We keep hearing the same thing from acoustic players who gig alone or in duos: they carry a preamp, a couple of effects and a DI box, and they want one floor pedal that does the lot. Please design it: an acoustic preamp and effects pedal that sits between the guitar and the amp or mixer. It takes a piezo and a magnetic pickup, and it has ten settings to adjust by hand and three functions to switch by foot, each with a light. Expect 4,000 a year. It's a middle-priced product, so cost matters, but it has to feel solid.

It should go in a gig bag pocket: no more than 290 mm wide, 170 mm deep and 70 mm high with everything that sticks out, and under 2 kg. Players keep a heel on the floor and don't look down. A shoe 110 mm wide must hit one function without touching the next, and mustn't knock the settings. Any spot on a foot control should work with 30 N or less, but a cable lying across it shouldn't set it off. Many play barefoot or in thin soles, in quiet rooms, so no hard little buttons and no loud clunk. Somebody will lean half their weight on one, so allow 400 N anywhere on it. Stages are indoors and dry, with dimmers and phones around, so keep hum out. It mustn't slide about or scratch the floor.

Connections: two inputs and two line outputs for 6.35 mm plugs, a three-pin male XLR for the mixer with a ground lift, and an on/off switch. The piezo input needs 10 megohms or more. Power is the usual 9 V adaptor, centre negative, 5.5 x 2.1 mm plug, and we should draw no more than 300 mA.

# The design

**What the foot and the bag ask for**

The hard cases are mechanical. A 400 N push may land on any part of a foot control, while 30 N must work it and the contact itself survives only a few tens of newtons. So the working force and the player's weight need separate paths. The shoe sets the spacing, and the heel on the floor sets where the pads and knobs go.

**1. Pads in front, knobs behind, sockets at the rear**

Three pads sit at 75 mm pitch. Each is 24 mm wide, so 150 - 24 = 126 mm is clear between the outer two. A 110 mm shoe centred on the middle pad has 8 mm to spare each side, and a shoe on an outer pad clears the middle one by the same 8 mm.

The treads begin 9.5 mm behind the front face and stand 3.7 mm proud. With the heel on the floor the sole rises at about 12 to 15 degrees. At 15 degrees it can push the tread's front edge down 2.2 mm before it meets the case's bend, and the switch needs about 1.3 mm there. At 12 degrees, with the pad fully down, the sole passes the front knobs at 1.2 + 75 x tan 12° = 17 mm above the top. The knobs reach 11.9 mm.

Ten knobs in one row would be about 25 mm apart across the width, which is tight for fingers beside cables. Two staggered rows, 26 mm apart with 32.5 mm pitch, leave about 20 mm between knobs.

**2. A case of two crossed steel U shapes**

A cast aluminium box needs an expensive die for 4,000 a year. Folded sheet needs none. Aluminium sheet of the same thickness would bend three times as far under a foot, and the mass limit does not call for it.

I choose 1.5 mm HC300LA steel, which yields at about 300 MPa. Plain DC01 yields at about 200 and would leave a margin of only 200 / 190 = 1.05 under a push on a pad's front edge, where 1.5 is usual. HC300LA costs more and springs back further in folding. The blanks weigh about (248 x 260 + 342 x 140) mm² x 1.5 mm x 7.85 g/cm³ = 1.3 kg before holes. Sheet of 2 mm would add over 0.4 kg and use up the whole 2 kg.

The top shell forms top, front and rear; the bottom shell forms base and sides. Together they close all six faces but for the openings and small notches at the lower corners, with 0.5 mm seams that leave room for the powder coat. Toothed washers bite through the coat at the six case screws, so both shells act as one shield. Nothing is sealed, since stages are dry.

**3. A wide pad over a small switch**

A stock metal footswitch is cheap and strong, but it is a hard, narrow button with a loud click. A hinged plate is wide, but it needs much more force near its hinge. I use a moulded ABS pad with a 25 x 21 mm rubber tread, moving straight down 2.5 mm.

- **Guiding.** A 12.5 mm stem runs greased in a deep well, with about 24 mm of overlap at rest. Radial play of 0.18 mm gives a tilt of 2 x 0.18 / 24 = 0.015 rad, under 1 degree, so an edge press still works.
- **Return.** A spring of 1 mm wire, 7 mm mean diameter and 12 coils has a rate of about 2.4 N/mm. Fitted 3.5 mm short of its free length, it holds the pad up with 8 N, more than a cable weighs. With 10 coils the rate would be 2.9 N/mm, and the very edge of a pad on a dry, worn stem would need about 32 N, 2 N too much.
- **Switching.** The plunger meets the tactile switch after 0.3 mm and closes it after another 0.7 mm. The force there is 4.5 x 2.4 + 1.6 = 12.4 N in the middle.
- **Protection.** A solid pin would put the player's weight on the switch. The plunger therefore yields against an inner spring of 2 N/mm, preloaded to 3 N. It yields 1.5 mm by the end of the stroke, so the switch sees 6 N at most.

**4. The weight goes round the boards**

At 2.5 mm the pad's skirt lands on the holder, an ABS beam under all three pads. The skirt's front 7.5 mm overhangs the beam, which has to pass behind the case's front flange. The holder hangs from eight standoffs in the top shell and also stands on the base by a strut near the rear edge of the front feet. Hung from the top alone, it would raise the stress in the top sheet by about a quarter, by estimate.

The strut is 1.56 mm thick at its foot. If all 400 N came down a piece only as wide as one well, the stress would be 400 / (17.6 x 1.56) = 15 MPa, against a yield of about 40 for ABS. The wells brace all but its lowest 12.5 mm there against buckling.

**5. One level for pads and controls**

Standoffs of 12 mm put the holder's floor and the control board's upper face in one plane. The potentiometers fill the same height, with their toothed washers. The main board hangs 25 mm lower on spacers, which gives the sockets their height. The lamps end 0.3 mm below the top, out of the sole's way.

**6. Signal and supply**

The piezo stage is laid out for 22 megohms. Its gain knob works in the analogue stage; the other nine are read by the processor. Mute relays keep the switching thump off the outputs. Series diodes block a reversed adaptor. None of this circuit is in the model yet.

**How each piece is made**

- **Shells:** laser cut, folded, brushed and powder coated. Openings stay clear of the bends. The clinch nut holes lie 1.4 mm from a bend, so they are drilled after folding.
- **Knobs, pads, plungers, holder:** injection moulded, at 40,000, 12,000, 12,000 and 4,000 a year. They have draft along the pull and no undercuts. Plungers are acetal, for sliding; the rest are ABS.
- **Treads, labels, insulator:** die cut from adhesive sheet.
- **Springs:** coiled, with closed ends.
- **Boards:** FR4, 1.6 mm, etched and assembled.
- **Bought:** sockets, potentiometers, switches, lamps, ribbons, screws, clinched hardware, shims and self-adhesive rubber feet. The feet are 3.5 mm high and the screw heads with washers 2.8 mm, so the heads clear the floor by 0.7 mm.

**Building it face down**

1. Clinch nuts and standoffs into the top shell, then coat it with threads masked.
2. Pass the control board's shafts through the top and its lamps into their holes; fit nuts and spacers.
3. Plug its ribbon into the main board, lower the board inside the flanges, slide its sockets through the rear wall and fix it.
4. Put in the pads, then inner springs, plungers, shims and return springs.
5. Lower the holder over the stems. Its M3 x 8 screws draw it home against three springs of 8 N and end 4.5 mm into 5 mm of thread.
6. Plug the other ribbon into the switch board and screw that on. Connect both free ends to the control board and test.
7. Close the base, then fit knobs, treads and labels.

**Check against the brief**

- **Size:** met; 260 x 151.4 x 62.4 mm over jacks and knobs, within 290 x 170 x 70.
- **Mass:** met; 1.6 kg, under 2 kg.
- **Shoe of 110 mm:** to be tested. It clears the next pad if it points straight and lands within 8 mm of the pad's centre, but players don't look down. If they miss by more, the pitch must grow.
- **Settings safe from the sole:** met for a straight sole with the heel down, by 5 mm. A foot laid flat across the case reaches the knobs. Bare toes and thin soles bend, so they must be tried too.
- **30 N anywhere:** to be tested. The middle takes 12.4 N and the edge an estimated 15 N greased or 20 N dry. The worst case is the very edge on a dry, worn stem. With 10 coils it would need 32 N there and 14.7 N in the middle, so with 12 it needs 32 x 12.4 / 14.7 = 27 N. That is still to be tried on a dry, worn stem, as its friction is a guess.
- **Cable on a pad:** met; it moves only above 8 N, and a metre of cable weighs about 0.5 N.
- **400 N anywhere:** to be tested. I estimate about 100 MPa in the top sheet for the middle pad, or 125 at the program's 500 N, against a yield of about 300. On a pad's front edge alone it is 170 to 190 MPa, which leaves a margin of 300 / 190 = 1.58, too near the usual 1.5 for an estimate. The base would have less than 1.5 in DC01. Both stresses must still be worked out against HC300LA before release. This harder sheet also has to be tried with the clinched parts.
- **Quiet action, solid feel, hum, grip on the floor:** to be tested. The pad stops hard, on steel and on plastic. If it clunks, both stops need soft facings, which aren't drawn.
- **Floor scratches:** met on a flat floor, where only the rubber feet touch it.
- **Controls:** met; ten knobs, three pads and three lamps.
- **Connections:** met; four jacks, XLR, ground lift, power switch and socket.
- **Piezo input:** 22 megohms by design, to be tested.
- **Supply:** to be tested; the estimate is 1.6 W / 9 V = 0.18 A.
- **Cost:** not costed.

I accept two other weak spots. Springs and plungers come loose when the holder is removed. With the right line jack empty, the left output falls from 150 to 75 ohms.

The strut's fit stays open, as it helps only if it touches the base. Without it the top sheet could see 190 x 1.25 = 238 MPa, a margin of only 1.26. Its height needs a tolerance, or packing, that ensures contact.

design.py (build123d, millimetres) builds the pieces and their assembly, and ends with product, the parts list, where each made piece names the folder of its shop programs. Its other words: bodies: what moves as one, the first standing still; joins: how the copies of a body hold; joints: a tree, each at 0 in the pose drawn; holds_by: the pair that keeps a setting, or hand, or load; stops: copies that meet at the end of a range; followers: pushed along until they touch; springs: their two ends; order: each copy with the way it comes from, and how far; show: about six seconds of the product at work; in_place: wound, tied or threaded where it sits; carries: the load of its use; yearly: how many are made in a year; spec: the ratings, loads, sizes and flows of such a product.

FILE: design.py
"""Acoustic instrument preamp and effects pedal. The front faces -x, the sockets +x."""
from build123d import *


# Case
DEPTH, HEIGHT, SHEET = 144, 47, 1.5
WIDTH = 260
TOP_R, BEND_R = 3, 1.5  # inside radii
RECESS, SEAM, TOP_SEAM = 1.5, 0.5, 0.5  # side walls inside the top shell
NOTCH_W, NOTCH_H = 5, 3.8  # the skirt's corners end above the flange's bend
FLANGE = 12
FOOT, FOOT_H, FOOT_R, FOOT_DRAFT = 23.5, 3.5, 3, 8
FEET = [(x, y) for x in (-52, 52) for y in (-78, 78)]
CASE_SCREWS = [(x, y) for x in (-65.5, 65.5) for y in (-114, 0, 114)]
M3, M3_CLEAR, LOCK_WASHER, WASHER = 3, 3.8, 0.4, 0.5
NUT_HOLE, NUT_SHANK, NUT_H = 4.2, 1.4, 1.5  # M3 self-clinching nut
TOP = FOOT_H + HEIGHT
CEILING, REAR = TOP - SHEET, DEPTH / 2 - SHEET
BASE_D, BASE_W, BASE_H = 2 * (REAR - SEAM), WIDTH - 2 * RECESS, HEIGHT - SHEET - TOP_SEAM
LABEL_T, LABEL_R, LABEL_X = 0.1, 0.5, -62
UPPER_LABEL, UPPER_LABEL_Z = (38.5, 18.5), 37
LOWER_LABEL, LOWER_LABEL_Z = (47.5, 19), 16.5
INSULATOR, INSULATOR_T, INSULATOR_R = (58, 184), 0.25, 3

# Knobs: output level and four more in front, five staggered behind, of which the last sets the piezo input's gain
KNOB_D, KNOB_H, KNOB_CROWN, KNOB_GAP, KNOB_DRAFT = 10.8, 8.8, 0.7, 3.1, 2
FLUTES, FLUTE_H, INDEX = 32, 5.2, 0.55
FRONT_ROW, REAR_ROW, KNOB_PITCH, KNOB_START = 18, 44, 32.5, -90
KNOBS = [(FRONT_ROW, KNOB_START + KNOB_PITCH * k) for k in (0, 2, 3, 4, 5)]
KNOBS += [(REAR_ROW, KNOB_START + KNOB_PITCH * (k + 1.5)) for k in range(5)]
SWEEP, SETTINGS = 300, [-32] + [0] * 9  # degrees from mid-travel
SHAFT_D, SHAFT_L, SPLINES, KNOB_GRIP = 6, 12, 18, 0.2  # slit and knurled 6 mm potentiometer shaft
POT_H, BUSH_D, BUSH_H, POT_HOLE, POT_NUT = 10, 7, 5, 7.7, 2  # M7 x 0.75 bush
POT_SEAT = CEILING - WASHER
KNOB_BORE, BORE_DRAFT = POT_SEAT + SHAFT_L - TOP - KNOB_GAP, 0.6

# Foot pads: a shoe's width apart, and so near the front that a sole rising by up to 20 degrees works them
PAD_X, PAD_PITCH, STROKE = -50, 75, 2.5
PAD_L, PAD_W, PAD_R, PAD_PROUD, PAD_WALL, PAD_ROOF, PLAY = 28, 24, 3.5, 3.2, 2.5, 3.2, 0.3
TREAD, TREAD_R, TREAD_T, TREAD_SINK = (25, 21), 2, 1, 0.5
STEM_D, STEM_PLAY, LEAD_IN, DRAFT = 12.5, 0.15, 0.6, 0.6  # the pad's stem, greased, in the holder's well
WELL_D, WELL_RISE, WELL_DEPTH, WELL_FLOOR = 17.6, 9, 19, 2
HEAD_D, HEAD_H, PIN_D, PIN_PLAY = 6, 1.5, 3.6, 0.2  # plunger
GATE_FLAT = 0.7  # on the plunger's head, keeps the gate's vestige off the pad's bore
PLUNGER_GAP, OVERTRAVEL = 0.3, 2.2  # to the switch at rest; room to yield once the switch has closed
SHIM_D, SHIM_BORE = 8, 4
SPRING_D, SPRING_WIRE, SPRING_COILS, SPRING_FREE = 8, 1, 12, 23.5  # returns the pad with 8 to 14 N
INNER_D, INNER_WIRE, INNER_COILS, INNER_FREE, INNER_L = 5.5, 0.6, 5.5, 10.5, 9  # limits the force on the switch to 3 to 6 N
HOLDER_L, HOLDER_W, HOLDER_FRONT, HOLDER_WALL, HOLDER_FLOOR, HOLDER_HOLE = 28, 226, -9, 2.2, 3, 3.6  # passes behind the front flange
STRUT_X, STRUT_L, LIP_H, CHEEK_H = 9, 174, 22, 5
BOSS_D, BOSS_H, BOSS_CORE, PILOT_D, PILOT_L, BOSS_YS = 7, 24.5, 3.8, 2.3, 10, (-108, -33, 33, 108)
SWITCH_BODY, SWITCH_H, SWITCH_TRAVEL = 2.6, 5.2, 0.7
STANDOFF_D, STANDOFF_L, CLINCH_GRIP, SPACER_L = 5.4, 12, 0.08, 25
STANDOFF_THREAD = 5  # full thread of the stock blind standoff (BSO-3.5M3-12)
PAD_YS = (-PAD_PITCH, 0, PAD_PITCH)
HOLDER_SCREWS = [(-3, y + side) for y in PAD_YS for side in (-25, 25)] + [(15, y) for y in (-PAD_PITCH / 2, PAD_PITCH / 2)]
DECK = TOP - STANDOFF_L  # holder's floor and control board lie against the standoffs
DROP = CEILING - DECK
SKIRT_H, STRUT_H = DROP - STROKE, DECK - HOLDER_FLOOR - FOOT_H - SHEET
PAD_H, STEM_L = SKIRT_H + SHEET + PAD_PROUD, WELL_DEPTH - SEAM
SEAT = PAD_H - PAD_ROOF - INNER_L - HEAD_H  # in the stem, for the shim that keeps the plunger
SHIM_TOP, SPRING_Z = DECK + STROKE + SEAT, DECK - WELL_DEPTH
SPRING_L, INNER_Z = SHIM_TOP - WASHER - SPRING_Z, SHIM_TOP + HEAD_H
PLUNGER_L = STROKE + SEAT + HOLDER_FLOOR + BOSS_H - SWITCH_H - PLUNGER_GAP
WINDOW = (PAD_L + 2 * SEAM, PAD_W + 2 * SEAM, PAD_R + SEAM)

# Boards
PCB, PCB_HOLE, MAIN_HOLE, PCB_END = 1.6, 3.2, 3.7, 90  # the main board follows the bent rear wall
SWITCH_OUTLINE = [(HOLDER_FRONT, -HOLDER_W / 2), (7, -HOLDER_W / 2), (7, HOLDER_W / 2), (HOLDER_FRONT, HOLDER_W / 2)]
CONTROL_OUTLINE = [(-14, -103), (28, -103), (28, -51), (59, -51), (59, 98), (-14, 98)]
MAIN_OUTLINE = [(0, -PCB_END), (REAR - SEAM, -PCB_END), (REAR - SEAM, PCB_END), (0, PCB_END)]
POT_LEGS = [(0, -4.8, 1.8), (0, 4.8, 1.8)]
JACK_LEGS = [(-13.8, 5.1, 3)] + [(x, y, d) for x, d in ((-16.95, 1.5), (-7.45, 2), (-4.25, 1.5)) for y in (-4.2, 7.2)]
XLR_LEGS = [(-17.8, -3.8, 1.6), (-17.8, 3.8, 1.6), (-8.9, -3.8, 1.6), (-3.8, 3.8, 1.6)]
DC_LEGS = [(-13.7, 0, 1.6), (-7.7, 0, 1.6), (-10.7, 4.7, 1.6)]
SPACERS = [(5, y) for y in (-84, 0, 84)] + [(55, 84)]  # the last carries the power socket's corner
STANDOFFS = [(PAD_X + x, y) for x, y in HOLDER_SCREWS] + SPACERS
LEDS, LED_HOLE, LED_SINK = [(-7, y) for y in PAD_YS], 3.6, 0.3  # their tips lie below the top, where no sole meets them
SWITCH_Z, CONTROL_Z = DECK - HOLDER_FLOOR - BOSS_H - PCB, DECK - PCB  # undersides
MAIN_TOP = CONTROL_Z - SPACER_L
PIN_PITCH, HEADER_H, PLUG_H, PLUG_GRIP = 2.54, 9, 12, 0.04  # keyed IDC headers
CONTROL_HEADER_X, MAIN_HEADER_X, LOOP_X = -6, 18, -22
CONTROL_WAYS, CONTROL_RIBBON_Y, CONTROL_LOOP = 20, 28, (8, 15)  # from the main board to the control board
SWITCH_WAYS, SWITCH_RIBBON_Y, SWITCH_LOOP = 6, -93, (-38, 9)  # from the switch board to the control board

# Rear wall: place along it, height above the main board, opening
JACK_YS, JACK_Z, JACK_THREAD, JACK_HOLE = (-33, -11, 11, 33), 8, 11.1, 11.8  # two outputs, two inputs; 7/16-20 UNF
XLR_Y, XLR_Z, XLR_HOLE, XLR_FIXING, XLR_FIXING_HOLE = -72, 12.5, 22.4, 9.9, 3.4
DC_Y, DC_Z, DC_W, DC_H, DC_PLAY = 74, 6.5, 9, 11, 0.4  # its nose lies in a window, which backs it
DC_WINDOW = (DC_W + 2 * DC_PLAY, DC_H + 2 * DC_PLAY, 0.5)
SLIDE_YS, SLIDE_Z, SLIDE_SLOT, SLIDE_BACK, THROW = (-51, 55), 4.5, (10, 5, 1), 4, 4  # ground lift, power
XLR_SCREWS = [(XLR_Y + s * XLR_FIXING, MAIN_TOP + XLR_Z + s * XLR_FIXING) for s in (-1, 1)]
TOP_HOLES = {POT_HOLE: KNOBS, STANDOFF_D: STANDOFFS, LED_HOLE: LEDS}
REAR_HOLES = {JACK_HOLE: [(y, MAIN_TOP + JACK_Z) for y in JACK_YS], XLR_HOLE: [(XLR_Y, MAIN_TOP + XLR_Z)],
              XLR_FIXING_HOLE: XLR_SCREWS}
REAR_WINDOWS = {SLIDE_SLOT: [(y, MAIN_TOP + SLIDE_Z) for y in SLIDE_YS], DC_WINDOW: [(DC_Y, MAIN_TOP + DC_H / 2)]}

UP, DOWN = (Align.CENTER, Align.CENTER, Align.MIN), (Align.CENTER, Align.CENTER, Align.MAX)
BEHIND = (Align.MAX, Align.CENTER, Align.MIN)


def make_top_shell():
    """Top, front and rear, with a flange for three clinch nuts turned in under each skirt."""
    with BuildPart() as shell:
        with BuildSketch(Plane.XZ) as section:
            with Locations((0, FOOT_H + SHEET)):
                Rectangle(DEPTH, HEIGHT - SHEET, align=(Align.CENTER, Align.MIN))
            fillet(section.vertices().group_by(Axis.Y)[-1], TOP_R + SHEET)
            fillet(section.vertices().group_by(Axis.Y)[0], BEND_R + SHEET)
            offset(amount=-SHEET, mode=Mode.SUBTRACT)
            Rectangle(DEPTH - 2 * FLANGE, HEIGHT, mode=Mode.SUBTRACT)
        extrude(amount=WIDTH / 2, both=True)
        with Locations((0, -WIDTH / 2, FOOT_H + SHEET), (0, WIDTH / 2, FOOT_H + SHEET)):
            Box(DEPTH, 2 * NOTCH_W, NOTCH_H, align=UP, mode=Mode.SUBTRACT)
        with BuildSketch(Plane.XY.offset(CEILING)):  # openings in the top
            for d, places in TOP_HOLES.items():
                with Locations(places):
                    Circle(d / 2)
            with Locations([(PAD_X, y) for y in PAD_YS]):
                RectangleRounded(*WINDOW)
        extrude(amount=SHEET, mode=Mode.SUBTRACT)
        with BuildSketch(Plane.YZ.offset(REAR)):  # openings in the rear
            for d, places in REAR_HOLES.items():
                with Locations(places):
                    Circle(d / 2)
            for size, places in REAR_WINDOWS.items():
                with Locations(places):
                    RectangleRounded(*size)
        extrude(amount=SHEET, mode=Mode.SUBTRACT)
        with Locations([(x, y, FOOT_H + SHEET) for x, y in CASE_SCREWS]):
            Cylinder(NUT_HOLE / 2, SHEET, align=UP, mode=Mode.SUBTRACT)
    return shell.part


def make_bottom_shell():
    """Base and both side walls."""
    with BuildPart() as shell:
        with BuildSketch(Plane.YZ) as section:
            Rectangle(BASE_W, BASE_H, align=(Align.CENTER, Align.MIN))
            with Locations((0, SHEET)):
                Rectangle(BASE_W - 2 * SHEET, BASE_H, align=(Align.CENTER, Align.MIN), mode=Mode.SUBTRACT)
            outside, inside = section.vertices().group_by(Axis.Y)[:2]
            fillet(outside, BEND_R + SHEET)
            fillet(inside, BEND_R)
        extrude(amount=BASE_D / 2, both=True)
        fillet(shell.edges().filter_by(Axis.Y).group_by(Axis.Z)[-1], TOP_R)
        with Locations(CASE_SCREWS):
            Hole(M3_CLEAR / 2)
    return shell.part


def die_cut(size, radius, thickness):
    with BuildPart() as blank:
        with BuildSketch():
            RectangleRounded(*size, radius)
        extrude(amount=thickness)
    return blank.part


def make_upper_label():
    return die_cut(UPPER_LABEL, LABEL_R, LABEL_T)


def make_lower_label():
    return die_cut(LOWER_LABEL, LABEL_R, LABEL_T)


def make_insulator():
    return die_cut(INSULATOR, INSULATOR_R, INSULATOR_T)


def make_tread():
    return die_cut(TREAD, TREAD_R, TREAD_T)


def knurl(d):
    with BuildSketch() as section:
        Polygon(*[Vector(d / 2 - 0.3 * (k % 2), 0).rotate(Axis.Z, k * 180 / SPLINES) for k in range(2 * SPLINES)], align=None)
    return section.sketch


def make_knob():
    with BuildPart() as knob:
        with BuildSketch():
            Circle(KNOB_D / 2)
        extrude(amount=KNOB_H - KNOB_CROWN, taper=KNOB_DRAFT)
        rim = (knob.edges().sort_by(Axis.Z)[-1].radius, KNOB_H - KNOB_CROWN)
        with BuildSketch(Plane.XZ):
            with BuildLine():
                Polyline((0, KNOB_H), (0, KNOB_H - KNOB_CROWN), rim)
                TangentArc((0, KNOB_H), rim, tangent=(1, 0))
            make_face()
        revolve()
        step = 360 / FLUTES
        with Locations((0, 0, KNOB_H)), PolarLocations(KNOB_D / 2 - 0.1, FLUTES - 1, step, 360 - step):
            Cone(0.28, 0.4, FLUTE_H, align=DOWN, mode=Mode.SUBTRACT)
        with Locations((KNOB_D / 2, 0, 0)):  # index line, up the side and across the top
            Box(INDEX, INDEX, 3 * KNOB_H, rotation=(0, -KNOB_DRAFT, 45), mode=Mode.SUBTRACT)
        with Locations(Location((KNOB_D / 2, 0, KNOB_H - KNOB_CROWN + 0.1), (0, 9, 0))):
            Box(KNOB_D - 2, INDEX, INDEX, rotation=(45, 0, 0), mode=Mode.SUBTRACT)
        with BuildSketch():  # bore, and a lead-in with room for the bush
            add(knurl(SHAFT_D - KNOB_GRIP))
        extrude(amount=KNOB_BORE, taper=BORE_DRAFT, mode=Mode.SUBTRACT)
        Cone(BUSH_D / 2 + 0.5, SHAFT_D / 2 - 0.6, 1.4, align=UP, mode=Mode.SUBTRACT)
    return knob.part


def make_pad():
    """Stepped cap: the step stops its rise, the skirt its fall, and the long stem keeps it level"""
    shelf, roof = SKIRT_H - PAD_WALL, PAD_H - PAD_ROOF
    with BuildPart() as pad:
        with BuildSketch():
            RectangleRounded(PAD_L + 2 * PAD_WALL, PAD_W + 2 * PAD_WALL, PAD_R + PAD_WALL)
        extrude(amount=SKIRT_H, taper=1)
        with BuildSketch(Plane.XY.offset(SKIRT_H)):
            RectangleRounded(PAD_L, PAD_W, PAD_R)
        extrude(amount=PAD_H - SKIRT_H, taper=1)
        fillet(pad.edges().group_by(Axis.Z)[-1], 0.8)
        with BuildSketch(Plane.XY.offset(PAD_H)):
            RectangleRounded(TREAD[0] + PLAY, TREAD[1] + PLAY, TREAD_R)
        extrude(amount=-TREAD_SINK, mode=Mode.SUBTRACT)
        with BuildSketch():
            RectangleRounded(PAD_L, PAD_W, PAD_R)
        extrude(amount=shelf, taper=1, mode=Mode.SUBTRACT)
        fillet(pad.edges().filter_by_position(Axis.Z, shelf, shelf), 0.6)
        with BuildSketch(Plane.XY.offset(shelf)):
            RectangleRounded(PAD_L - 2 * PAD_WALL, PAD_W - 2 * PAD_WALL, PAD_R - 2)
        extrude(amount=roof - shelf, taper=1, mode=Mode.SUBTRACT)
        with BuildSketch(Plane.XY.offset(-STEM_L)):
            Circle(STEM_D / 2)
        extrude(amount=STEM_L + roof, taper=-DRAFT)
        fillet(pad.edges().filter_by_position(Axis.Z, roof, roof), 0.6)
        chamfer(pad.edges().sort_by(Axis.Z)[0], LEAD_IN)
        with BuildSketch(Plane.XY.offset(SEAT)):  # for the shim and the return spring
            Circle(SHIM_D / 2 + PIN_PLAY)
        extrude(amount=-SEAT - STEM_L, taper=-DRAFT, mode=Mode.SUBTRACT)
        with BuildSketch(Plane.XY.offset(roof)):  # for the plunger's head and the inner spring
            Circle(HEAD_D / 2 + PIN_PLAY)
        extrude(amount=SEAT - roof, taper=-DRAFT, mode=Mode.SUBTRACT)
    return pad.part


def make_plunger():
    """The inner spring, on its upper end, holds its head on the shim until the switch has closed"""
    with BuildPart() as plunger:
        with BuildSketch():
            Circle(HEAD_D / 2)
            with Locations((0, HEAD_D / 2)):
                Rectangle(HEAD_D, 2 * GATE_FLAT, mode=Mode.SUBTRACT)
        extrude(amount=HEAD_H, taper=DRAFT)
        for length in (HEAD_H + INNER_L - OVERTRAVEL, -PLUNGER_L):
            with BuildSketch():
                Circle(PIN_D / 2)
            extrude(amount=length, taper=DRAFT)
        ends = plunger.edges().sort_by(Axis.Z)
        fillet([ends[0], ends[-1]], LEAD_IN)
    return plunger.part


def ring(bore, outside, height):
    with BuildPart() as part:
        Cylinder(outside / 2, height, align=UP)
        Hole(bore / 2)
    return part.part


def make_spring():
    return ring(SPRING_D - 2 * SPRING_WIRE, SPRING_D, SPRING_L)


def make_inner_spring():
    return ring(INNER_D - 2 * INNER_WIRE, INNER_D, INNER_L)


def make_holder():
    """Beam with three wells: it guides and stops the pads, and carries the switch board"""
    wells, bosses, under = [(0, y) for y in PAD_YS], [(0, y) for y in BOSS_YS], Plane.XY.offset(-HOLDER_FLOOR)
    with BuildPart() as holder:
        with BuildSketch(under), Locations((HOLDER_FRONT + HOLDER_L / 2, 0)):
            RectangleRounded(HOLDER_L, HOLDER_W, 2)
        extrude(amount=HOLDER_FLOOR, taper=1)
        with BuildSketch(under), Locations((STRUT_X, 0)):  # stands on the base, over the front feet
            Rectangle(HOLDER_WALL, STRUT_L)
        extrude(amount=-STRUT_H, taper=DRAFT)
        fillet(holder.edges(Select.LAST).group_by(Axis.Z)[-1], 0.6)
        with BuildSketch(), Locations(wells), GridLocations(0, PAD_W + 2 * (PAD_WALL + PLAY) + HOLDER_WALL, 1, 2):  # cheeks keep the pads square
            Rectangle(WELL_D, HOLDER_WALL)
        extrude(amount=CHEEK_H, taper=DRAFT)
        chamfer(holder.edges().group_by(Axis.Z)[-1], LEAD_IN)
        for amount in (HOLDER_FLOOR + WELL_RISE, HOLDER_FLOOR - WELL_DEPTH - WELL_FLOOR):
            with BuildSketch(under), Locations(wells):
                Circle(WELL_D / 2)
            extrude(amount=amount, taper=DRAFT)
        with BuildSketch(under), Locations((HOLDER_FRONT, 0)):  # stiffens the front edge
            Rectangle(HOLDER_WALL, HOLDER_W - 6, align=(Align.MIN, Align.CENTER))
        extrude(amount=-LIP_H, taper=DRAFT)
        with BuildSketch(under), Locations(bosses):
            Circle(BOSS_D / 2)
        extrude(amount=-BOSS_H, taper=DRAFT)
        fillet(holder.edges(Select.LAST).group_by(Axis.Z)[-1], 0.8)
        with BuildSketch(), Locations(bosses):
            Circle(BOSS_CORE / 2)
        extrude(amount=PILOT_L - BOSS_H - HOLDER_FLOOR, taper=DRAFT, mode=Mode.SUBTRACT)
        with BuildSketch(under.offset(-BOSS_H)), Locations(bosses):
            Circle(PILOT_D / 2)
        extrude(amount=PILOT_L, taper=DRAFT, mode=Mode.SUBTRACT)
        with BuildSketch(Plane.XY.offset(-WELL_DEPTH)), Locations(wells):
            Circle(STEM_D / 2 + STEM_PLAY)
        extrude(amount=WELL_DEPTH + WELL_RISE, taper=-DRAFT, mode=Mode.SUBTRACT)
        with Locations([(x, y, WELL_RISE) for x, y in wells]):  # lead-ins for the stems and the plungers
            CounterSinkHole(STEM_D / 2, STEM_D / 2 + 1, WELL_RISE)
        with Locations([(x, y, -WELL_DEPTH) for x, y in wells]):
            CounterSinkHole(PIN_D / 2, PIN_D / 2 + LEAD_IN, WELL_FLOOR)
        with Locations(HOLDER_SCREWS):
            Hole(HOLDER_HOLE / 2)
    return holder.part


def bare_board(outline, screws, hole, *parts):
    """parts: the places of a large part, and the holes (x, y, d) for its pegs and legs."""
    with BuildPart() as board:
        with BuildSketch():
            Polygon(*outline, align=None)
            with Locations(screws):
                Circle(hole / 2, mode=Mode.SUBTRACT)
            for places, legs in parts:
                for x, y, d in legs:
                    with Locations(places), Locations((x, y)):
                        Circle(d / 2, mode=Mode.SUBTRACT)
        extrude(amount=PCB)
    return board.part


def make_switch_board():
    return bare_board(SWITCH_OUTLINE, [(0, y) for y in BOSS_YS], PCB_HOLE)


def make_control_board():
    return bare_board(CONTROL_OUTLINE, SPACERS, PCB_HOLE, (KNOBS, POT_LEGS))


def make_main_board():
    return bare_board(MAIN_OUTLINE, SPACERS, MAIN_HOLE, ([(REAR, y) for y in JACK_YS], JACK_LEGS),
                      ([(REAR, XLR_Y)], XLR_LEGS), ([(DEPTH / 2, DC_Y)], DC_LEGS))


# Bought parts, without their solder legs


def make_screw(d, length, head=5.6, point=0.35):
    """Cross-recessed pan head."""
    with BuildPart() as screw:
        Cylinder(head / 2, 2.4, align=UP)
        fillet(screw.edges().sort_by(Axis.Z)[-1], 1.2)
        Cylinder(d / 2, length, align=DOWN)
        chamfer(screw.edges().sort_by(Axis.Z)[0], point)
        with BuildSketch(Plane.XY.offset(2.4)):
            Rectangle(3, 0.7)
            Rectangle(0.7, 3)
        extrude(amount=-1.5, mode=Mode.SUBTRACT)
    return screw.part


def make_foot():
    with BuildPart() as foot:
        with BuildSketch():
            RectangleRounded(FOOT, FOOT, FOOT_R)
        extrude(amount=-FOOT_H, taper=FOOT_DRAFT)
    return foot.part


def make_nut(thread, flats, height):
    with BuildPart() as nut:
        with BuildSketch():
            RegularPolygon(flats / 2, 6, major_radius=False)
            Circle(thread / 2, mode=Mode.SUBTRACT)
        extrude(amount=height)
    return nut.part


def make_clinch_nut():
    with BuildPart() as nut:
        Cylinder(6.3 / 2, NUT_H, align=UP)
        Cylinder((NUT_HOLE + CLINCH_GRIP) / 2, NUT_SHANK, align=DOWN)
        Hole(M3 / 2)
    return nut.part

def make_standoff():
    """Its closed hexagon head sinks flush into the top and locks there; drawn as a tight collar"""
    with BuildPart() as standoff:
        Cylinder(STANDOFF_D / 2, STANDOFF_L, align=UP)
        with Locations((0, 0, STANDOFF_L)):
            Cylinder((STANDOFF_D + CLINCH_GRIP) / 2, SHEET, align=DOWN)
        Cylinder(M3 / 2, 8, align=UP, mode=Mode.SUBTRACT)
    return standoff.part


def make_spacer():
    with BuildPart() as spacer:
        with BuildSketch():
            RegularPolygon(5.5 / 2, 6, major_radius=False)
        extrude(amount=SPACER_L)
        Cylinder(M3 / 2, SPACER_L + 6, align=UP)
        Cylinder(M3 / 2, 8, align=UP, mode=Mode.SUBTRACT)
    return spacer.part


def make_pot():
    with BuildPart() as pot:
        Box(9.7, 9.5, POT_H, align=DOWN)
        Cylinder(BUSH_D / 2, BUSH_H, align=UP)
        Cylinder(SHAFT_D / 2 + 0.03, BUSH_H, align=UP, mode=Mode.SUBTRACT)
    return pot.part

def make_pot_shaft():
    """Its slit end is drawn as the knob squeezes it"""
    with BuildPart() as shaft:
        with BuildSketch(Plane.XY.offset(SHAFT_L - KNOB_BORE - 1)):
            add(knurl(SHAFT_D - KNOB_GRIP + 0.08))
        extrude(amount=KNOB_BORE + 1, taper=BORE_DRAFT)
        Box(0.9, SHAFT_D, SHAFT_L, align=UP, mode=Mode.SUBTRACT)
        Cylinder(SHAFT_D / 2, BUSH_H, align=UP)
    return shaft.part


def make_led():
    with BuildPart() as led:
        Cylinder(1.5, DROP + SHEET - LED_SINK, align=UP)
        fillet(led.edges().sort_by(Axis.Z)[-1], 1.4)
        Cylinder(2, DROP - 3, align=UP)
    return led.part


def make_tactile_switch():
    with BuildPart() as body:
        Box(6.2, 6.2, SWITCH_BODY, align=UP)
        with Locations((0, 0, SWITCH_BODY)):
            Hole(1.55, SWITCH_TRAVEL + 1.5)
    return body.part


def make_switch_button():
    with BuildPart() as button:
        with Locations((0, 0, SWITCH_H)):
            Cylinder(1.5, SWITCH_H - SWITCH_BODY + 1.5, align=DOWN)
    return button.part


def make_jack():
    """For a 6.35 mm plug (IEC 60603-11)."""
    with BuildPart() as jack:
        with Locations((0, 1.4)):
            Box(24.3, 15.8, 2 * JACK_Z, align=BEHIND)
        with Locations(Plane.YZ * Pos(0, JACK_Z)):
            Cylinder(JACK_THREAD / 2, 8.9, align=UP)
            Cylinder(6.4 / 2, 46, mode=Mode.SUBTRACT)
    return jack.part


def make_xlr():
    """Three-pin male XLR (IEC 61076-2-103)."""
    with BuildPart() as xlr:
        Box(6.4, 25, 2 * XLR_Z, align=BEHIND)
        Box(19.2, 12.6, XLR_Z, align=BEHIND)
        with Locations(Plane.YZ * Pos(0, XLR_Z)):
            Cylinder(XLR_HOLE / 2 - PLAY, 19.2, align=DOWN)
            Cylinder(XLR_HOLE / 2 - PLAY, 2.7, align=UP)
            Cylinder(19.2 / 2, 32, mode=Mode.SUBTRACT)
            with Locations((-3.8, 0, -16), (3.8, 0, -16), (0, -3.8, -16)):
                Cylinder(2.4 / 2, 12, align=UP)
            with Locations((-XLR_FIXING, -XLR_FIXING), (XLR_FIXING, XLR_FIXING)):
                Hole(PILOT_D / 2)
    return xlr.part


def make_dc_socket():
    """For a 5.5 x 2.1 mm barrel plug."""
    with BuildPart() as socket:
        Box(14.4, DC_W, DC_H, align=BEHIND)
        with Locations(Plane.YZ * Pos(0, DC_Z)):
            Hole(6.3 / 2, 9)
            with Locations((0, 0, -1)):
                Cylinder(1, 8, align=DOWN)
    return socket.part


def make_slide_switch():
    with BuildPart() as body:
        Box(6.5, 13.8, 8, align=BEHIND)
        with Locations((0, 0, SLIDE_Z)):
            Box(8, 5 + THROW, 4.1, mode=Mode.SUBTRACT)
    return body.part


def make_slider():
    """At this end the power is off and XLR pin 1 is grounded."""
    with BuildPart() as slider:
        with Locations((2.5, THROW / 2, SLIDE_Z)):
            Box(13, 5, 4)
    return slider.part


def plug_size(ways):
    return 6.2, (ways / 2 + 2) * PIN_PITCH


def make_header(ways):
    w, length = plug_size(ways)
    with BuildPart() as header:
        Box(w + 2.7, length + 2.7, HEADER_H, align=UP)
        with Locations((0, 0, HEADER_H)):
            Box(w, length, 6.5, align=DOWN, mode=Mode.SUBTRACT)
    return header.part


def make_ribbon(ways, x, z, loop):
    """From a header on a board at x, z, down to the corner of a service loop, and up to a header under the control board."""
    w, length = plug_size(ways)
    start, end = Vector(x, z + PLUG_H), Vector(CONTROL_HEADER_X, CONTROL_Z - PLUG_H)
    with BuildPart() as ribbon:
        with BuildSketch(Plane.XZ):
            with BuildLine():
                FilletPolyline(start, (loop[0], start.Y), loop, (LOOP_X, loop[1]), (LOOP_X, end.Y), end, radius=3.5)
            trace(line_width=0.9)
        extrude(amount=ways * PIN_PITCH / 4, both=True)
        with Locations((start.X, 0, start.Y - 4), (end.X, 0, end.Y + 4)):
            Box(w + PLUG_GRIP, length + PLUG_GRIP, 11)
    return ribbon.part


if __name__ == "__main__":
    foot, knob, pad, tread, plunger, spring = make_foot(), make_knob(), make_pad(), make_tread(), make_plunger(), make_spring()
    screw, long_screw = make_screw(M3, 6), make_screw(M3, 8)
    tapping_screw, xlr_screw = make_screw(2.9, 9.5, 5.5, 1.1), make_screw(2.9, 8, 5.5, 1.1)
    lock_washer, washer, pot_washer = ring(3.2, 6, LOCK_WASHER), ring(3.2, 7, WASHER), ring(7.2, 11, WASHER)
    shim, inner_spring, clinch_nut = ring(SHIM_BORE, SHIM_D, WASHER), make_inner_spring(), make_clinch_nut()
    pot_nut, jack_nut = make_nut(BUSH_D, 10, POT_NUT), make_nut(JACK_THREAD, 15, 3)
    standoff, spacer, pot, shaft, led = make_standoff(), make_spacer(), make_pot(), make_pot_shaft(), make_led()
    switch, button, jack, slide, slider = make_tactile_switch(), make_switch_button(), make_jack(), make_slide_switch(), make_slider()
    long_header, short_header = make_header(CONTROL_WAYS), make_header(SWITCH_WAYS)
    under, side, rear = (0, 180, 0), (90, 0, 0), (0, 90, 0)
    assembly = Compound(children=[
        Location() * make_top_shell(),  # Top shell-1
        Location((0, 0, FOOT_H)) * make_bottom_shell(),  # Bottom shell-1
        *[Location((x, y, FOOT_H)) * foot for x, y in FEET],  # Foot
        *[Location((x, y, FOOT_H), under) * lock_washer for x, y in CASE_SCREWS],  # Lock washer
        *[Location((x, y, FOOT_H - LOCK_WASHER), under) * screw for x, y in CASE_SCREWS],  # Case screw
        Location((LABEL_X + UPPER_LABEL[0] / 2, -BASE_W / 2, UPPER_LABEL_Z), side) * make_upper_label(),  # Upper label-1
        Location((LABEL_X + LOWER_LABEL[0] / 2, -BASE_W / 2, LOWER_LABEL_Z), side) * make_lower_label(),  # Lower label-1
        Location((INSULATOR[0] / 2, 0, FOOT_H + SHEET)) * make_insulator(),  # Insulator-1
        *[Location((x, y, FOOT_H + 2 * SHEET)) * clinch_nut for x, y in CASE_SCREWS],  # Clinch nut
        *[Location((x, y, DECK)) * standoff for x, y in STANDOFFS],  # Standoff
        *[Location((PAD_X, y, DECK + STROKE)) * pad for y in PAD_YS],  # Pad
        *[Location((PAD_X, y, TOP + PAD_PROUD - TREAD_SINK)) * tread for y in PAD_YS],  # Tread
        *[Location((PAD_X, y, INNER_Z)) * inner_spring for y in PAD_YS],  # Inner spring
        *[Location((PAD_X, y, SHIM_TOP)) * plunger for y in PAD_YS],  # Plunger
        *[Location((PAD_X, y, SHIM_TOP), under) * shim for y in PAD_YS],  # Shim
        *[Location((PAD_X, y, SPRING_Z)) * spring for y in PAD_YS],  # Spring
        Location((PAD_X, 0, DECK)) * make_holder(),  # Holder-1
        *[Location((PAD_X + x, y, DECK - HOLDER_FLOOR), under) * washer for x, y in HOLDER_SCREWS],  # Holder washer
        *[Location((PAD_X + x, y, DECK - HOLDER_FLOOR - WASHER), under) * long_screw for x, y in HOLDER_SCREWS],  # Holder screw
        Location((PAD_X, 0, SWITCH_Z)) * make_switch_board(),  # Switch board-1
        *[Location((PAD_X, y, SWITCH_Z + PCB)) * switch for y in PAD_YS],  # Tactile switch
        *[Location((PAD_X, y, SWITCH_Z + PCB)) * button for y in PAD_YS],  # Switch button
        Location((PAD_X, SWITCH_RIBBON_Y, SWITCH_Z + PCB)) * short_header,  # Short header-1
        *[Location((PAD_X, y, SWITCH_Z), under) * tapping_screw for y in BOSS_YS],  # Switch board screw
        Location((0, 0, CONTROL_Z)) * make_control_board(),  # Control board-1
        *[Location((x, y, POT_SEAT)) * pot for x, y in KNOBS],  # Potentiometer
        *[Location((x, y, POT_SEAT), a) * shaft for (x, y), a in zip(KNOBS, SETTINGS)],  # Pot shaft
        *[Location((x, y, POT_SEAT)) * pot_washer for x, y in KNOBS],  # Seat washer
        *[Location((x, y, TOP)) * pot_washer for x, y in KNOBS],  # Pot washer
        *[Location((x, y, TOP + WASHER)) * pot_nut for x, y in KNOBS],  # Pot nut
        *[Location((x, y, TOP + KNOB_GAP), a) * knob for (x, y), a in zip(KNOBS, SETTINGS)],  # Knob
        *[Location((x, y, DECK)) * led for x, y in LEDS],  # LED
        Location((CONTROL_HEADER_X, CONTROL_RIBBON_Y, CONTROL_Z), under) * long_header,  # Long header-1
        Location((CONTROL_HEADER_X, SWITCH_RIBBON_Y, CONTROL_Z), under) * short_header,  # Short header-2
        *[Location((x, y, MAIN_TOP)) * spacer for x, y in SPACERS],  # Spacer
        Location((0, 0, MAIN_TOP - PCB)) * make_main_board(),  # Main board-1
        *[Location((x, y, MAIN_TOP - PCB), under) * lock_washer for x, y in SPACERS],  # Board washer
        *[Location((x, y, MAIN_TOP - PCB - LOCK_WASHER), under) * screw for x, y in SPACERS],  # Main board screw
        *[Location((REAR, y, MAIN_TOP)) * jack for y in JACK_YS],  # Jack
        *[Location((DEPTH / 2, y, MAIN_TOP + JACK_Z), rear) * jack_nut for y in JACK_YS],  # Jack nut
        Location((REAR, XLR_Y, MAIN_TOP)) * make_xlr(),  # XLR socket-1
        *[Location((DEPTH / 2, y, z), rear) * xlr_screw for y, z in XLR_SCREWS],  # XLR screw
        Location((DEPTH / 2, DC_Y, MAIN_TOP)) * make_dc_socket(),  # DC socket-1
        *[Location((REAR - SLIDE_BACK, y, MAIN_TOP)) * slide for y in SLIDE_YS],  # Slide switch
        *[Location((REAR - SLIDE_BACK, y, MAIN_TOP)) * slider for y in SLIDE_YS],  # Slider
        Location((MAIN_HEADER_X, CONTROL_RIBBON_Y, MAIN_TOP)) * long_header,  # Long header-2
        Location((0, SWITCH_RIBBON_Y, 0)) * make_ribbon(SWITCH_WAYS, PAD_X, SWITCH_Z + PCB, SWITCH_LOOP),  # Switch ribbon-1
        Location((0, CONTROL_RIBBON_Y, 0)) * make_ribbon(CONTROL_WAYS, MAIN_HEADER_X, MAIN_TOP, CONTROL_LOOP),  # Control ribbon-1
    ])


def copies(name, places):
    return [f"{name}-{k + 1}" for k in range(len(places))]


def made(folder, material, finish):
    return {"folder": folder, "material": material, "finish": finish}


def bought(name, material, finish, grams, *threads):
    return {"bought": name, "material": material, "finish": finish, "grams": grams, "threads": list(threads)}


def thread(male, d, pitch, start, end):
    return {"male": male, "d": d, "pitch": pitch, "from": start, "to": end}


def put(names, way, travel=50):
    return {"put": names, "from": way, "travel": travel}


COAT, BLACK = "#5e3532 paint", "black plastic"
POT = "9 mm rotary potentiometer 10k, 300 degrees, M7 bush, slit 18-tooth shaft 6 x 12"
TACTILE = "tactile switch 6.2 x 6.2 x 5.2, soft actuator, 0.7 mm travel, 1.6 N, 50 mA"
TOOTHED = "toothed lock washer DIN 6797 J, 3.2 mm"
SLIDE = "right-angle two-pole slide switch with detent, 15 V 0.5 A"
ABOVE, BELOW, OUTSIDE = [0, 0, 1], [0, 0, -1], [1, 0, 0]
PADS, CONTROLS, SLIDES = range(1, len(PAD_YS) + 1), range(1, len(KNOBS) + 1), {1: "ground lift", 2: "power"}
ON_SWITCH_BOARD = copies("Tactile switch", PAD_YS) + ["Short header-1"]
ON_CONTROL_BOARD = copies("Potentiometer", KNOBS) + copies("LED", LEDS) + ["Long header-1", "Short header-2"]
ON_MAIN_BOARD = copies("Jack", JACK_YS) + copies("Slide switch", SLIDES) + ["XLR socket-1", "DC socket-1", "Long header-2"]

product = {
    "name": "Acoustic preamp and effects pedal",
    "yearly": 4000,
    "pieces": {
        "Top shell": made("top_shell", "steel HC300LA", COAT),
        "Bottom shell": made("bottom_shell", "steel HC300LA", COAT),
        "Upper label": made("upper_label", "PET", "#3f3022 plastic"),
        "Lower label": made("lower_label", "PET", "#302f37 plastic"),
        "Insulator": made("insulator", "PET", "white plastic"),
        "Knob": made("knob", "ABS", BLACK),
        "Pad": made("pad", "ABS", BLACK),
        "Tread": made("tread", "rubber", "black rubber"),
        "Plunger": made("plunger", "acetal (POM)", "white plastic"),
        "Spring": made("spring", "spring steel", "steel"),
        "Inner spring": made("inner_spring", "spring steel", "steel"),
        "Holder": made("holder", "ABS", BLACK),
        "Switch board": made("switch_board", "FR4", "green plastic"),
        "Control board": made("control_board", "FR4", "green plastic"),
        "Main board": made("main_board", "FR4", "green plastic"),
        "Foot": bought("self-adhesive rubber bumper, square and tapered, 23.5 x 3.5", "rubber", "dark grey rubber", 2.1),
        "Case screw": {"bought": "ISO7045 M3x6", "finish": "blackened steel"},
        "Main board screw": {"bought": "ISO7045 M3x6"},
        "Holder screw": {"bought": "ISO7045 M3x8"},  # ends within the standoff's thread; with a locking patch, and tightened lightly on the ABS
        "Holder washer": {"bought": "ISO7089 M3"},
        "Switch board screw": {"bought": "TAPPING 2.9x9.5"},
        "XLR screw": {"bought": "TAPPING 2.9x8", "finish": "blackened steel"},
        "Lock washer": bought(TOOTHED, "steel", "blackened steel", 0.05),  # its teeth bite through the coat and bond the base; drawn plain
        "Board washer": bought(TOOTHED, "steel", "zinc steel", 0.05),
        "Shim": bought("shim ring DIN 988, 4 x 8 x 0.5", "steel", "steel", 0.15),
        "Clinch nut": bought("self-clinching nut M3 for 1.4 mm sheet and over", "steel", "zinc steel", 0.35,
                             thread(False, M3, 0.5, [0, 0, -NUT_SHANK], [0, 0, NUT_H])),
        "Standoff": bought("blind self-clinching standoff M3 x 12", "steel", COAT, 1.7, thread(False, M3, 0.5, [0, 0, 0], [0, 0, STANDOFF_THREAD])),
        "Spacer": bought("hexagon spacer M3 x 25, male and female", "brass", "brass", 5,
                         thread(False, M3, 0.5, [0, 0, 0], [0, 0, 7]), thread(True, M3, 0.5, [0, 0, SPACER_L], [0, 0, SPACER_L + 6])),
        "Potentiometer": bought(POT, "zinc", "zinc steel", 4, thread(True, BUSH_D, 0.75, [0, 0, 0], [0, 0, BUSH_H])),
        "Pot shaft": bought(POT, "aluminium", "aluminium", 1),
        "Seat washer": bought("toothed potentiometer washer 7.2 x 11", "steel", "zinc steel", 0.2),
        "Pot washer": bought("potentiometer washer 7.2 x 11", "steel", "zinc steel", 0.2),
        "Pot nut": bought("potentiometer nut M7 x 0.75", "steel", "zinc steel", 0.7, thread(False, BUSH_D, 0.75, [0, 0, 0], [0, 0, POT_NUT])),
        "LED": bought("red LED, 3 mm, 2 V 5 mA, on a nylon spacer", "epoxy", "red plastic", 0.3),
        "Tactile switch": bought(TACTILE, "PA6", BLACK, 0.3),
        "Switch button": bought(TACTILE, "PA6", "grey plastic", 0.05),
        "Jack": bought("6.35 mm switched jack socket for boards", "PA6", BLACK, 7, thread(True, JACK_THREAD, 1.27, [0, 0, JACK_Z], [8.9, 0, JACK_Z])),
        "Jack nut": bought("jack socket nut 7/16-20 UNF", "PA6", BLACK, 0.5, thread(False, JACK_THREAD, 1.27, [0, 0, 0], [0, 0, 3])),
        "XLR socket": bought("three-pin male XLR socket for boards", "PA6", BLACK, 8),
        "DC socket": bought("DC barrel socket 5.5 x 2.1 for boards, 9 V 1 A", "PA6", BLACK, 2),
        "Slide switch": bought(SLIDE, "steel", "zinc steel", 1.5),
        "Slider": bought(SLIDE, "PA6", BLACK, 0.3),
        "Short header": bought("keyed IDC header, 6 ways", "PA6", BLACK, 1),
        "Long header": bought("keyed IDC header, 20 ways", "PA6", BLACK, 2),
        "Switch ribbon": bought("ribbon cable with two IDC plugs, 6 ways, 70 mm", "PVC", "grey plastic", 3),
        "Control ribbon": bought("ribbon cable with two IDC plugs, 20 ways, 70 mm", "PVC", "grey plastic", 5),
    },
    "bodies": {
        "case": ["Top shell-1"],
        **{f"pad {k}": [f"Pad-{k}", f"Tread-{k}", f"Shim-{k}"] for k in PADS},
        **{f"plunger {k}": [f"Plunger-{k}"] for k in PADS},
        **{f"button {k}": [f"Switch button-{k}"] for k in PADS},
        **{f"knob {k}": [f"Pot shaft-{k}", f"Knob-{k}"] for k in CONTROLS},
        **{name: [f"Slider-{k}"] for k, name in SLIDES.items()},
    },
    "joins": [
        *[[c, "Bottom shell-1", "glue"] for c in copies("Foot", FEET) + ["Upper label-1", "Lower label-1", "Insulator-1"]],
        *[[c, "Top shell-1", "press"] for c in copies("Standoff", STANDOFFS) + copies("Clinch nut", CASE_SCREWS)],  # clinched
        *[[f"Tread-{k}", f"Pad-{k}", "glue"] for k in PADS],
        *[[f"Knob-{k}", f"Pot shaft-{k}", "press"] for k in CONTROLS],
        *[[c, "Switch board-1", "solder"] for c in ON_SWITCH_BOARD],
        *[[c, "Control board-1", "solder"] for c in ON_CONTROL_BOARD],
        *[[c, "Main board-1", "solder"] for c in ON_MAIN_BOARD],
        # The plugs are loose in their shrouds and hold by their contact springs
        *[["Switch ribbon-1", f"Short header-{k}", "press"] for k in (1, 2)],
        *[["Control ribbon-1", f"Long header-{k}", "press"] for k in (1, 2)],
    ],
    "joints": [
        *[{"name": f"pad {k}", "type": "slide", "on": "case", "moves": f"pad {k}", "at": [PAD_X, y, DECK], "axis": BELOW, "range": [0, STROKE]}
          for k, y in zip(PADS, PAD_YS)],
        *[{"name": f"plunger {k}", "type": "slide", "on": f"pad {k}", "moves": f"plunger {k}", "at": [PAD_X, y, SHIM_TOP],
           "axis": ABOVE, "range": [0, OVERTRAVEL]} for k, y in zip(PADS, PAD_YS)],
        *[{"name": f"button {k}", "type": "slide", "on": "case", "moves": f"button {k}", "at": [PAD_X, y, SWITCH_Z + PCB + SWITCH_BODY],
           "axis": BELOW, "range": [0, SWITCH_TRAVEL]} for k, y in zip(PADS, PAD_YS)],
        *[{"name": f"knob {k}", "type": "hinge", "on": "case", "moves": f"knob {k}", "at": [x, y, TOP], "axis": ABOVE,
           "range": [-SWEEP / 2 - a, SWEEP / 2 - a], "holds_by": [f"Pot shaft-{k}", f"Potentiometer-{k}"]} for k, (x, y), a in zip(CONTROLS, KNOBS, SETTINGS)],
        *[{"name": name, "type": "slide", "on": "case", "moves": name, "at": [REAR - SLIDE_BACK, y, MAIN_TOP + SLIDE_Z], "axis": [0, -1, 0],
           "range": [0, THROW], "holds_by": [f"Slider-{k}", f"Slide switch-{k}"]} for (k, name), y in zip(SLIDES.items(), SLIDE_YS)],
    ],
    "stops": [
        *[{"joint": f"pad {k}", "at": at, "between": [f"Pad-{k}", stop]} for k in PADS for at, stop in ((0, "Top shell-1"), (STROKE, "Holder-1"))],
        *[{"joint": f"plunger {k}", "at": at, "between": [f"Plunger-{k}", f"{stop}-{k}"]} for k in PADS for at, stop in ((0, "Shim"), (OVERTRAVEL, "Pad"))],
    ],
    "followers": [  # the plunger drives the button home, and then yields against it
        *[{"joint": f"button {k}", "between": [f"Switch button-{k}", f"Plunger-{k}"], "toward": -1} for k in PADS],
        *[{"joint": f"plunger {k}", "between": [f"Plunger-{k}", f"Switch button-{k}"], "toward": -1} for k in PADS],
    ],
    "springs": [
        *[{"copy": f"Spring-{k}", "from": ["case", [PAD_X, y, SPRING_Z]], "to": [f"pad {k}", [PAD_X, y, SPRING_Z + SPRING_L]]}
          for k, y in zip(PADS, PAD_YS)],
        *[{"copy": f"Inner spring-{k}", "from": [f"plunger {k}", [PAD_X, y, INNER_Z]], "to": [f"pad {k}", [PAD_X, y, INNER_Z + INNER_L]]}
          for k, y in zip(PADS, PAD_YS)],
    ],

    "order": [
        {"put": ["Top shell-1"]},
        # Nuts and standoffs go in before the coat, and their threads and ends are masked
        {"put": copies("Clinch nut", CASE_SCREWS), "path": [[0, 0, 5], [0, -WIDTH, 0]]},
        put(copies("Standoff", STANDOFFS), ABOVE),
        {"group": "controls", "steps": [{"put": ["Control board-1"]}, *[put([f"Potentiometer-{k}", f"Pot shaft-{k}"], ABOVE) for k in CONTROLS],
                                        put(copies("LED", LEDS) + copies("Seat washer", KNOBS), ABOVE), put(["Long header-1", "Short header-2"], BELOW)]},
        put(["@controls"], BELOW, 65),
        *[put(copies(name, KNOBS), ABOVE) for name in ("Pot washer", "Pot nut")],
        put(copies("Spacer", SPACERS), BELOW),
        {"group": "main", "steps": [{"put": ["Main board-1"]}, *[put([f"Slide switch-{k}", f"Slider-{k}"], ABOVE) for k in SLIDES],
                                    put([c for c in ON_MAIN_BOARD if "Slide" not in c], ABOVE)]},
        {"put": ["@main"], "path": [[-20, 0, 0], [0, 0, -40]]},
        *[put(copies(name, SPACERS), BELOW) for name in ("Board washer", "Main board screw")],
        put(copies("Jack nut", JACK_YS) + copies("XLR screw", XLR_SCREWS), OUTSIDE),
        {"put": copies("Pad", PADS), "path": [[0, 0, -8], [8, 0, 0], [0, 0, -50]]},
        *[put(copies(name, PADS), BELOW) for name in ("Inner spring", "Plunger", "Shim", "Spring")],
        put(["Holder-1"], BELOW, 60),
        *[put(copies(name, HOLDER_SCREWS), BELOW) for name in ("Holder washer", "Holder screw")],
        {"group": "switches", "steps": [{"put": ["Switch board-1"]}, *[put([f"Tactile switch-{k}", f"Switch button-{k}"], ABOVE) for k in PADS],
                                        put(["Short header-1"], ABOVE)]},
        put(["@switches"], BELOW),
        put(copies("Switch board screw", BOSS_YS), BELOW),
        # Each ribbon is plugged into its own board before that goes in; here their free ends go to the control board
        {"put": ["Switch ribbon-1", "Control ribbon-1"], "in_place": "threaded"},
        {"group": "base", "steps": [{"put": ["Bottom shell-1"]}, put(["Insulator-1"], ABOVE), put(copies("Foot", FEET), BELOW)]},
        put(["@base"], BELOW),
        *[put(copies(name, CASE_SCREWS), BELOW) for name in ("Lock washer", "Case screw")],
        put(copies("Knob", KNOBS) + copies("Tread", PADS), ABOVE),
        put(["Upper label-1", "Lower label-1"], [0, -1, 0]),
    ],
    "show": [
        {"move": {"power": THROW}, "seconds": 0.6},
        {"move": {"knob 1": -110, "knob 10": -90}, "seconds": 1},
        {"move": {"pad 1": STROKE}, "seconds": 0.5},
        {"light": True, "seconds": 0.3},
        {"move": {"pad 1": 0}, "seconds": 0.4},
        {"move": {"knob 2": 100, "knob 6": -120, "knob 7": 80}, "seconds": 1.4},
        {"move": {"pad 2": STROKE}, "seconds": 0.5},
        {"move": {"pad 2": 0}, "seconds": 0.4},
        {"move": {"knob 1": 100}, "seconds": 1},
    ],
    "carries": [{"on": ["Tread-2"], "newtons": 500}],  # shared by the front wall and the holder's strut
    "spec": {"size": [None, WIDTH, TOP + KNOB_GAP + KNOB_H], "grams": 1600, "volts": 9, "watts": 1.6},
}
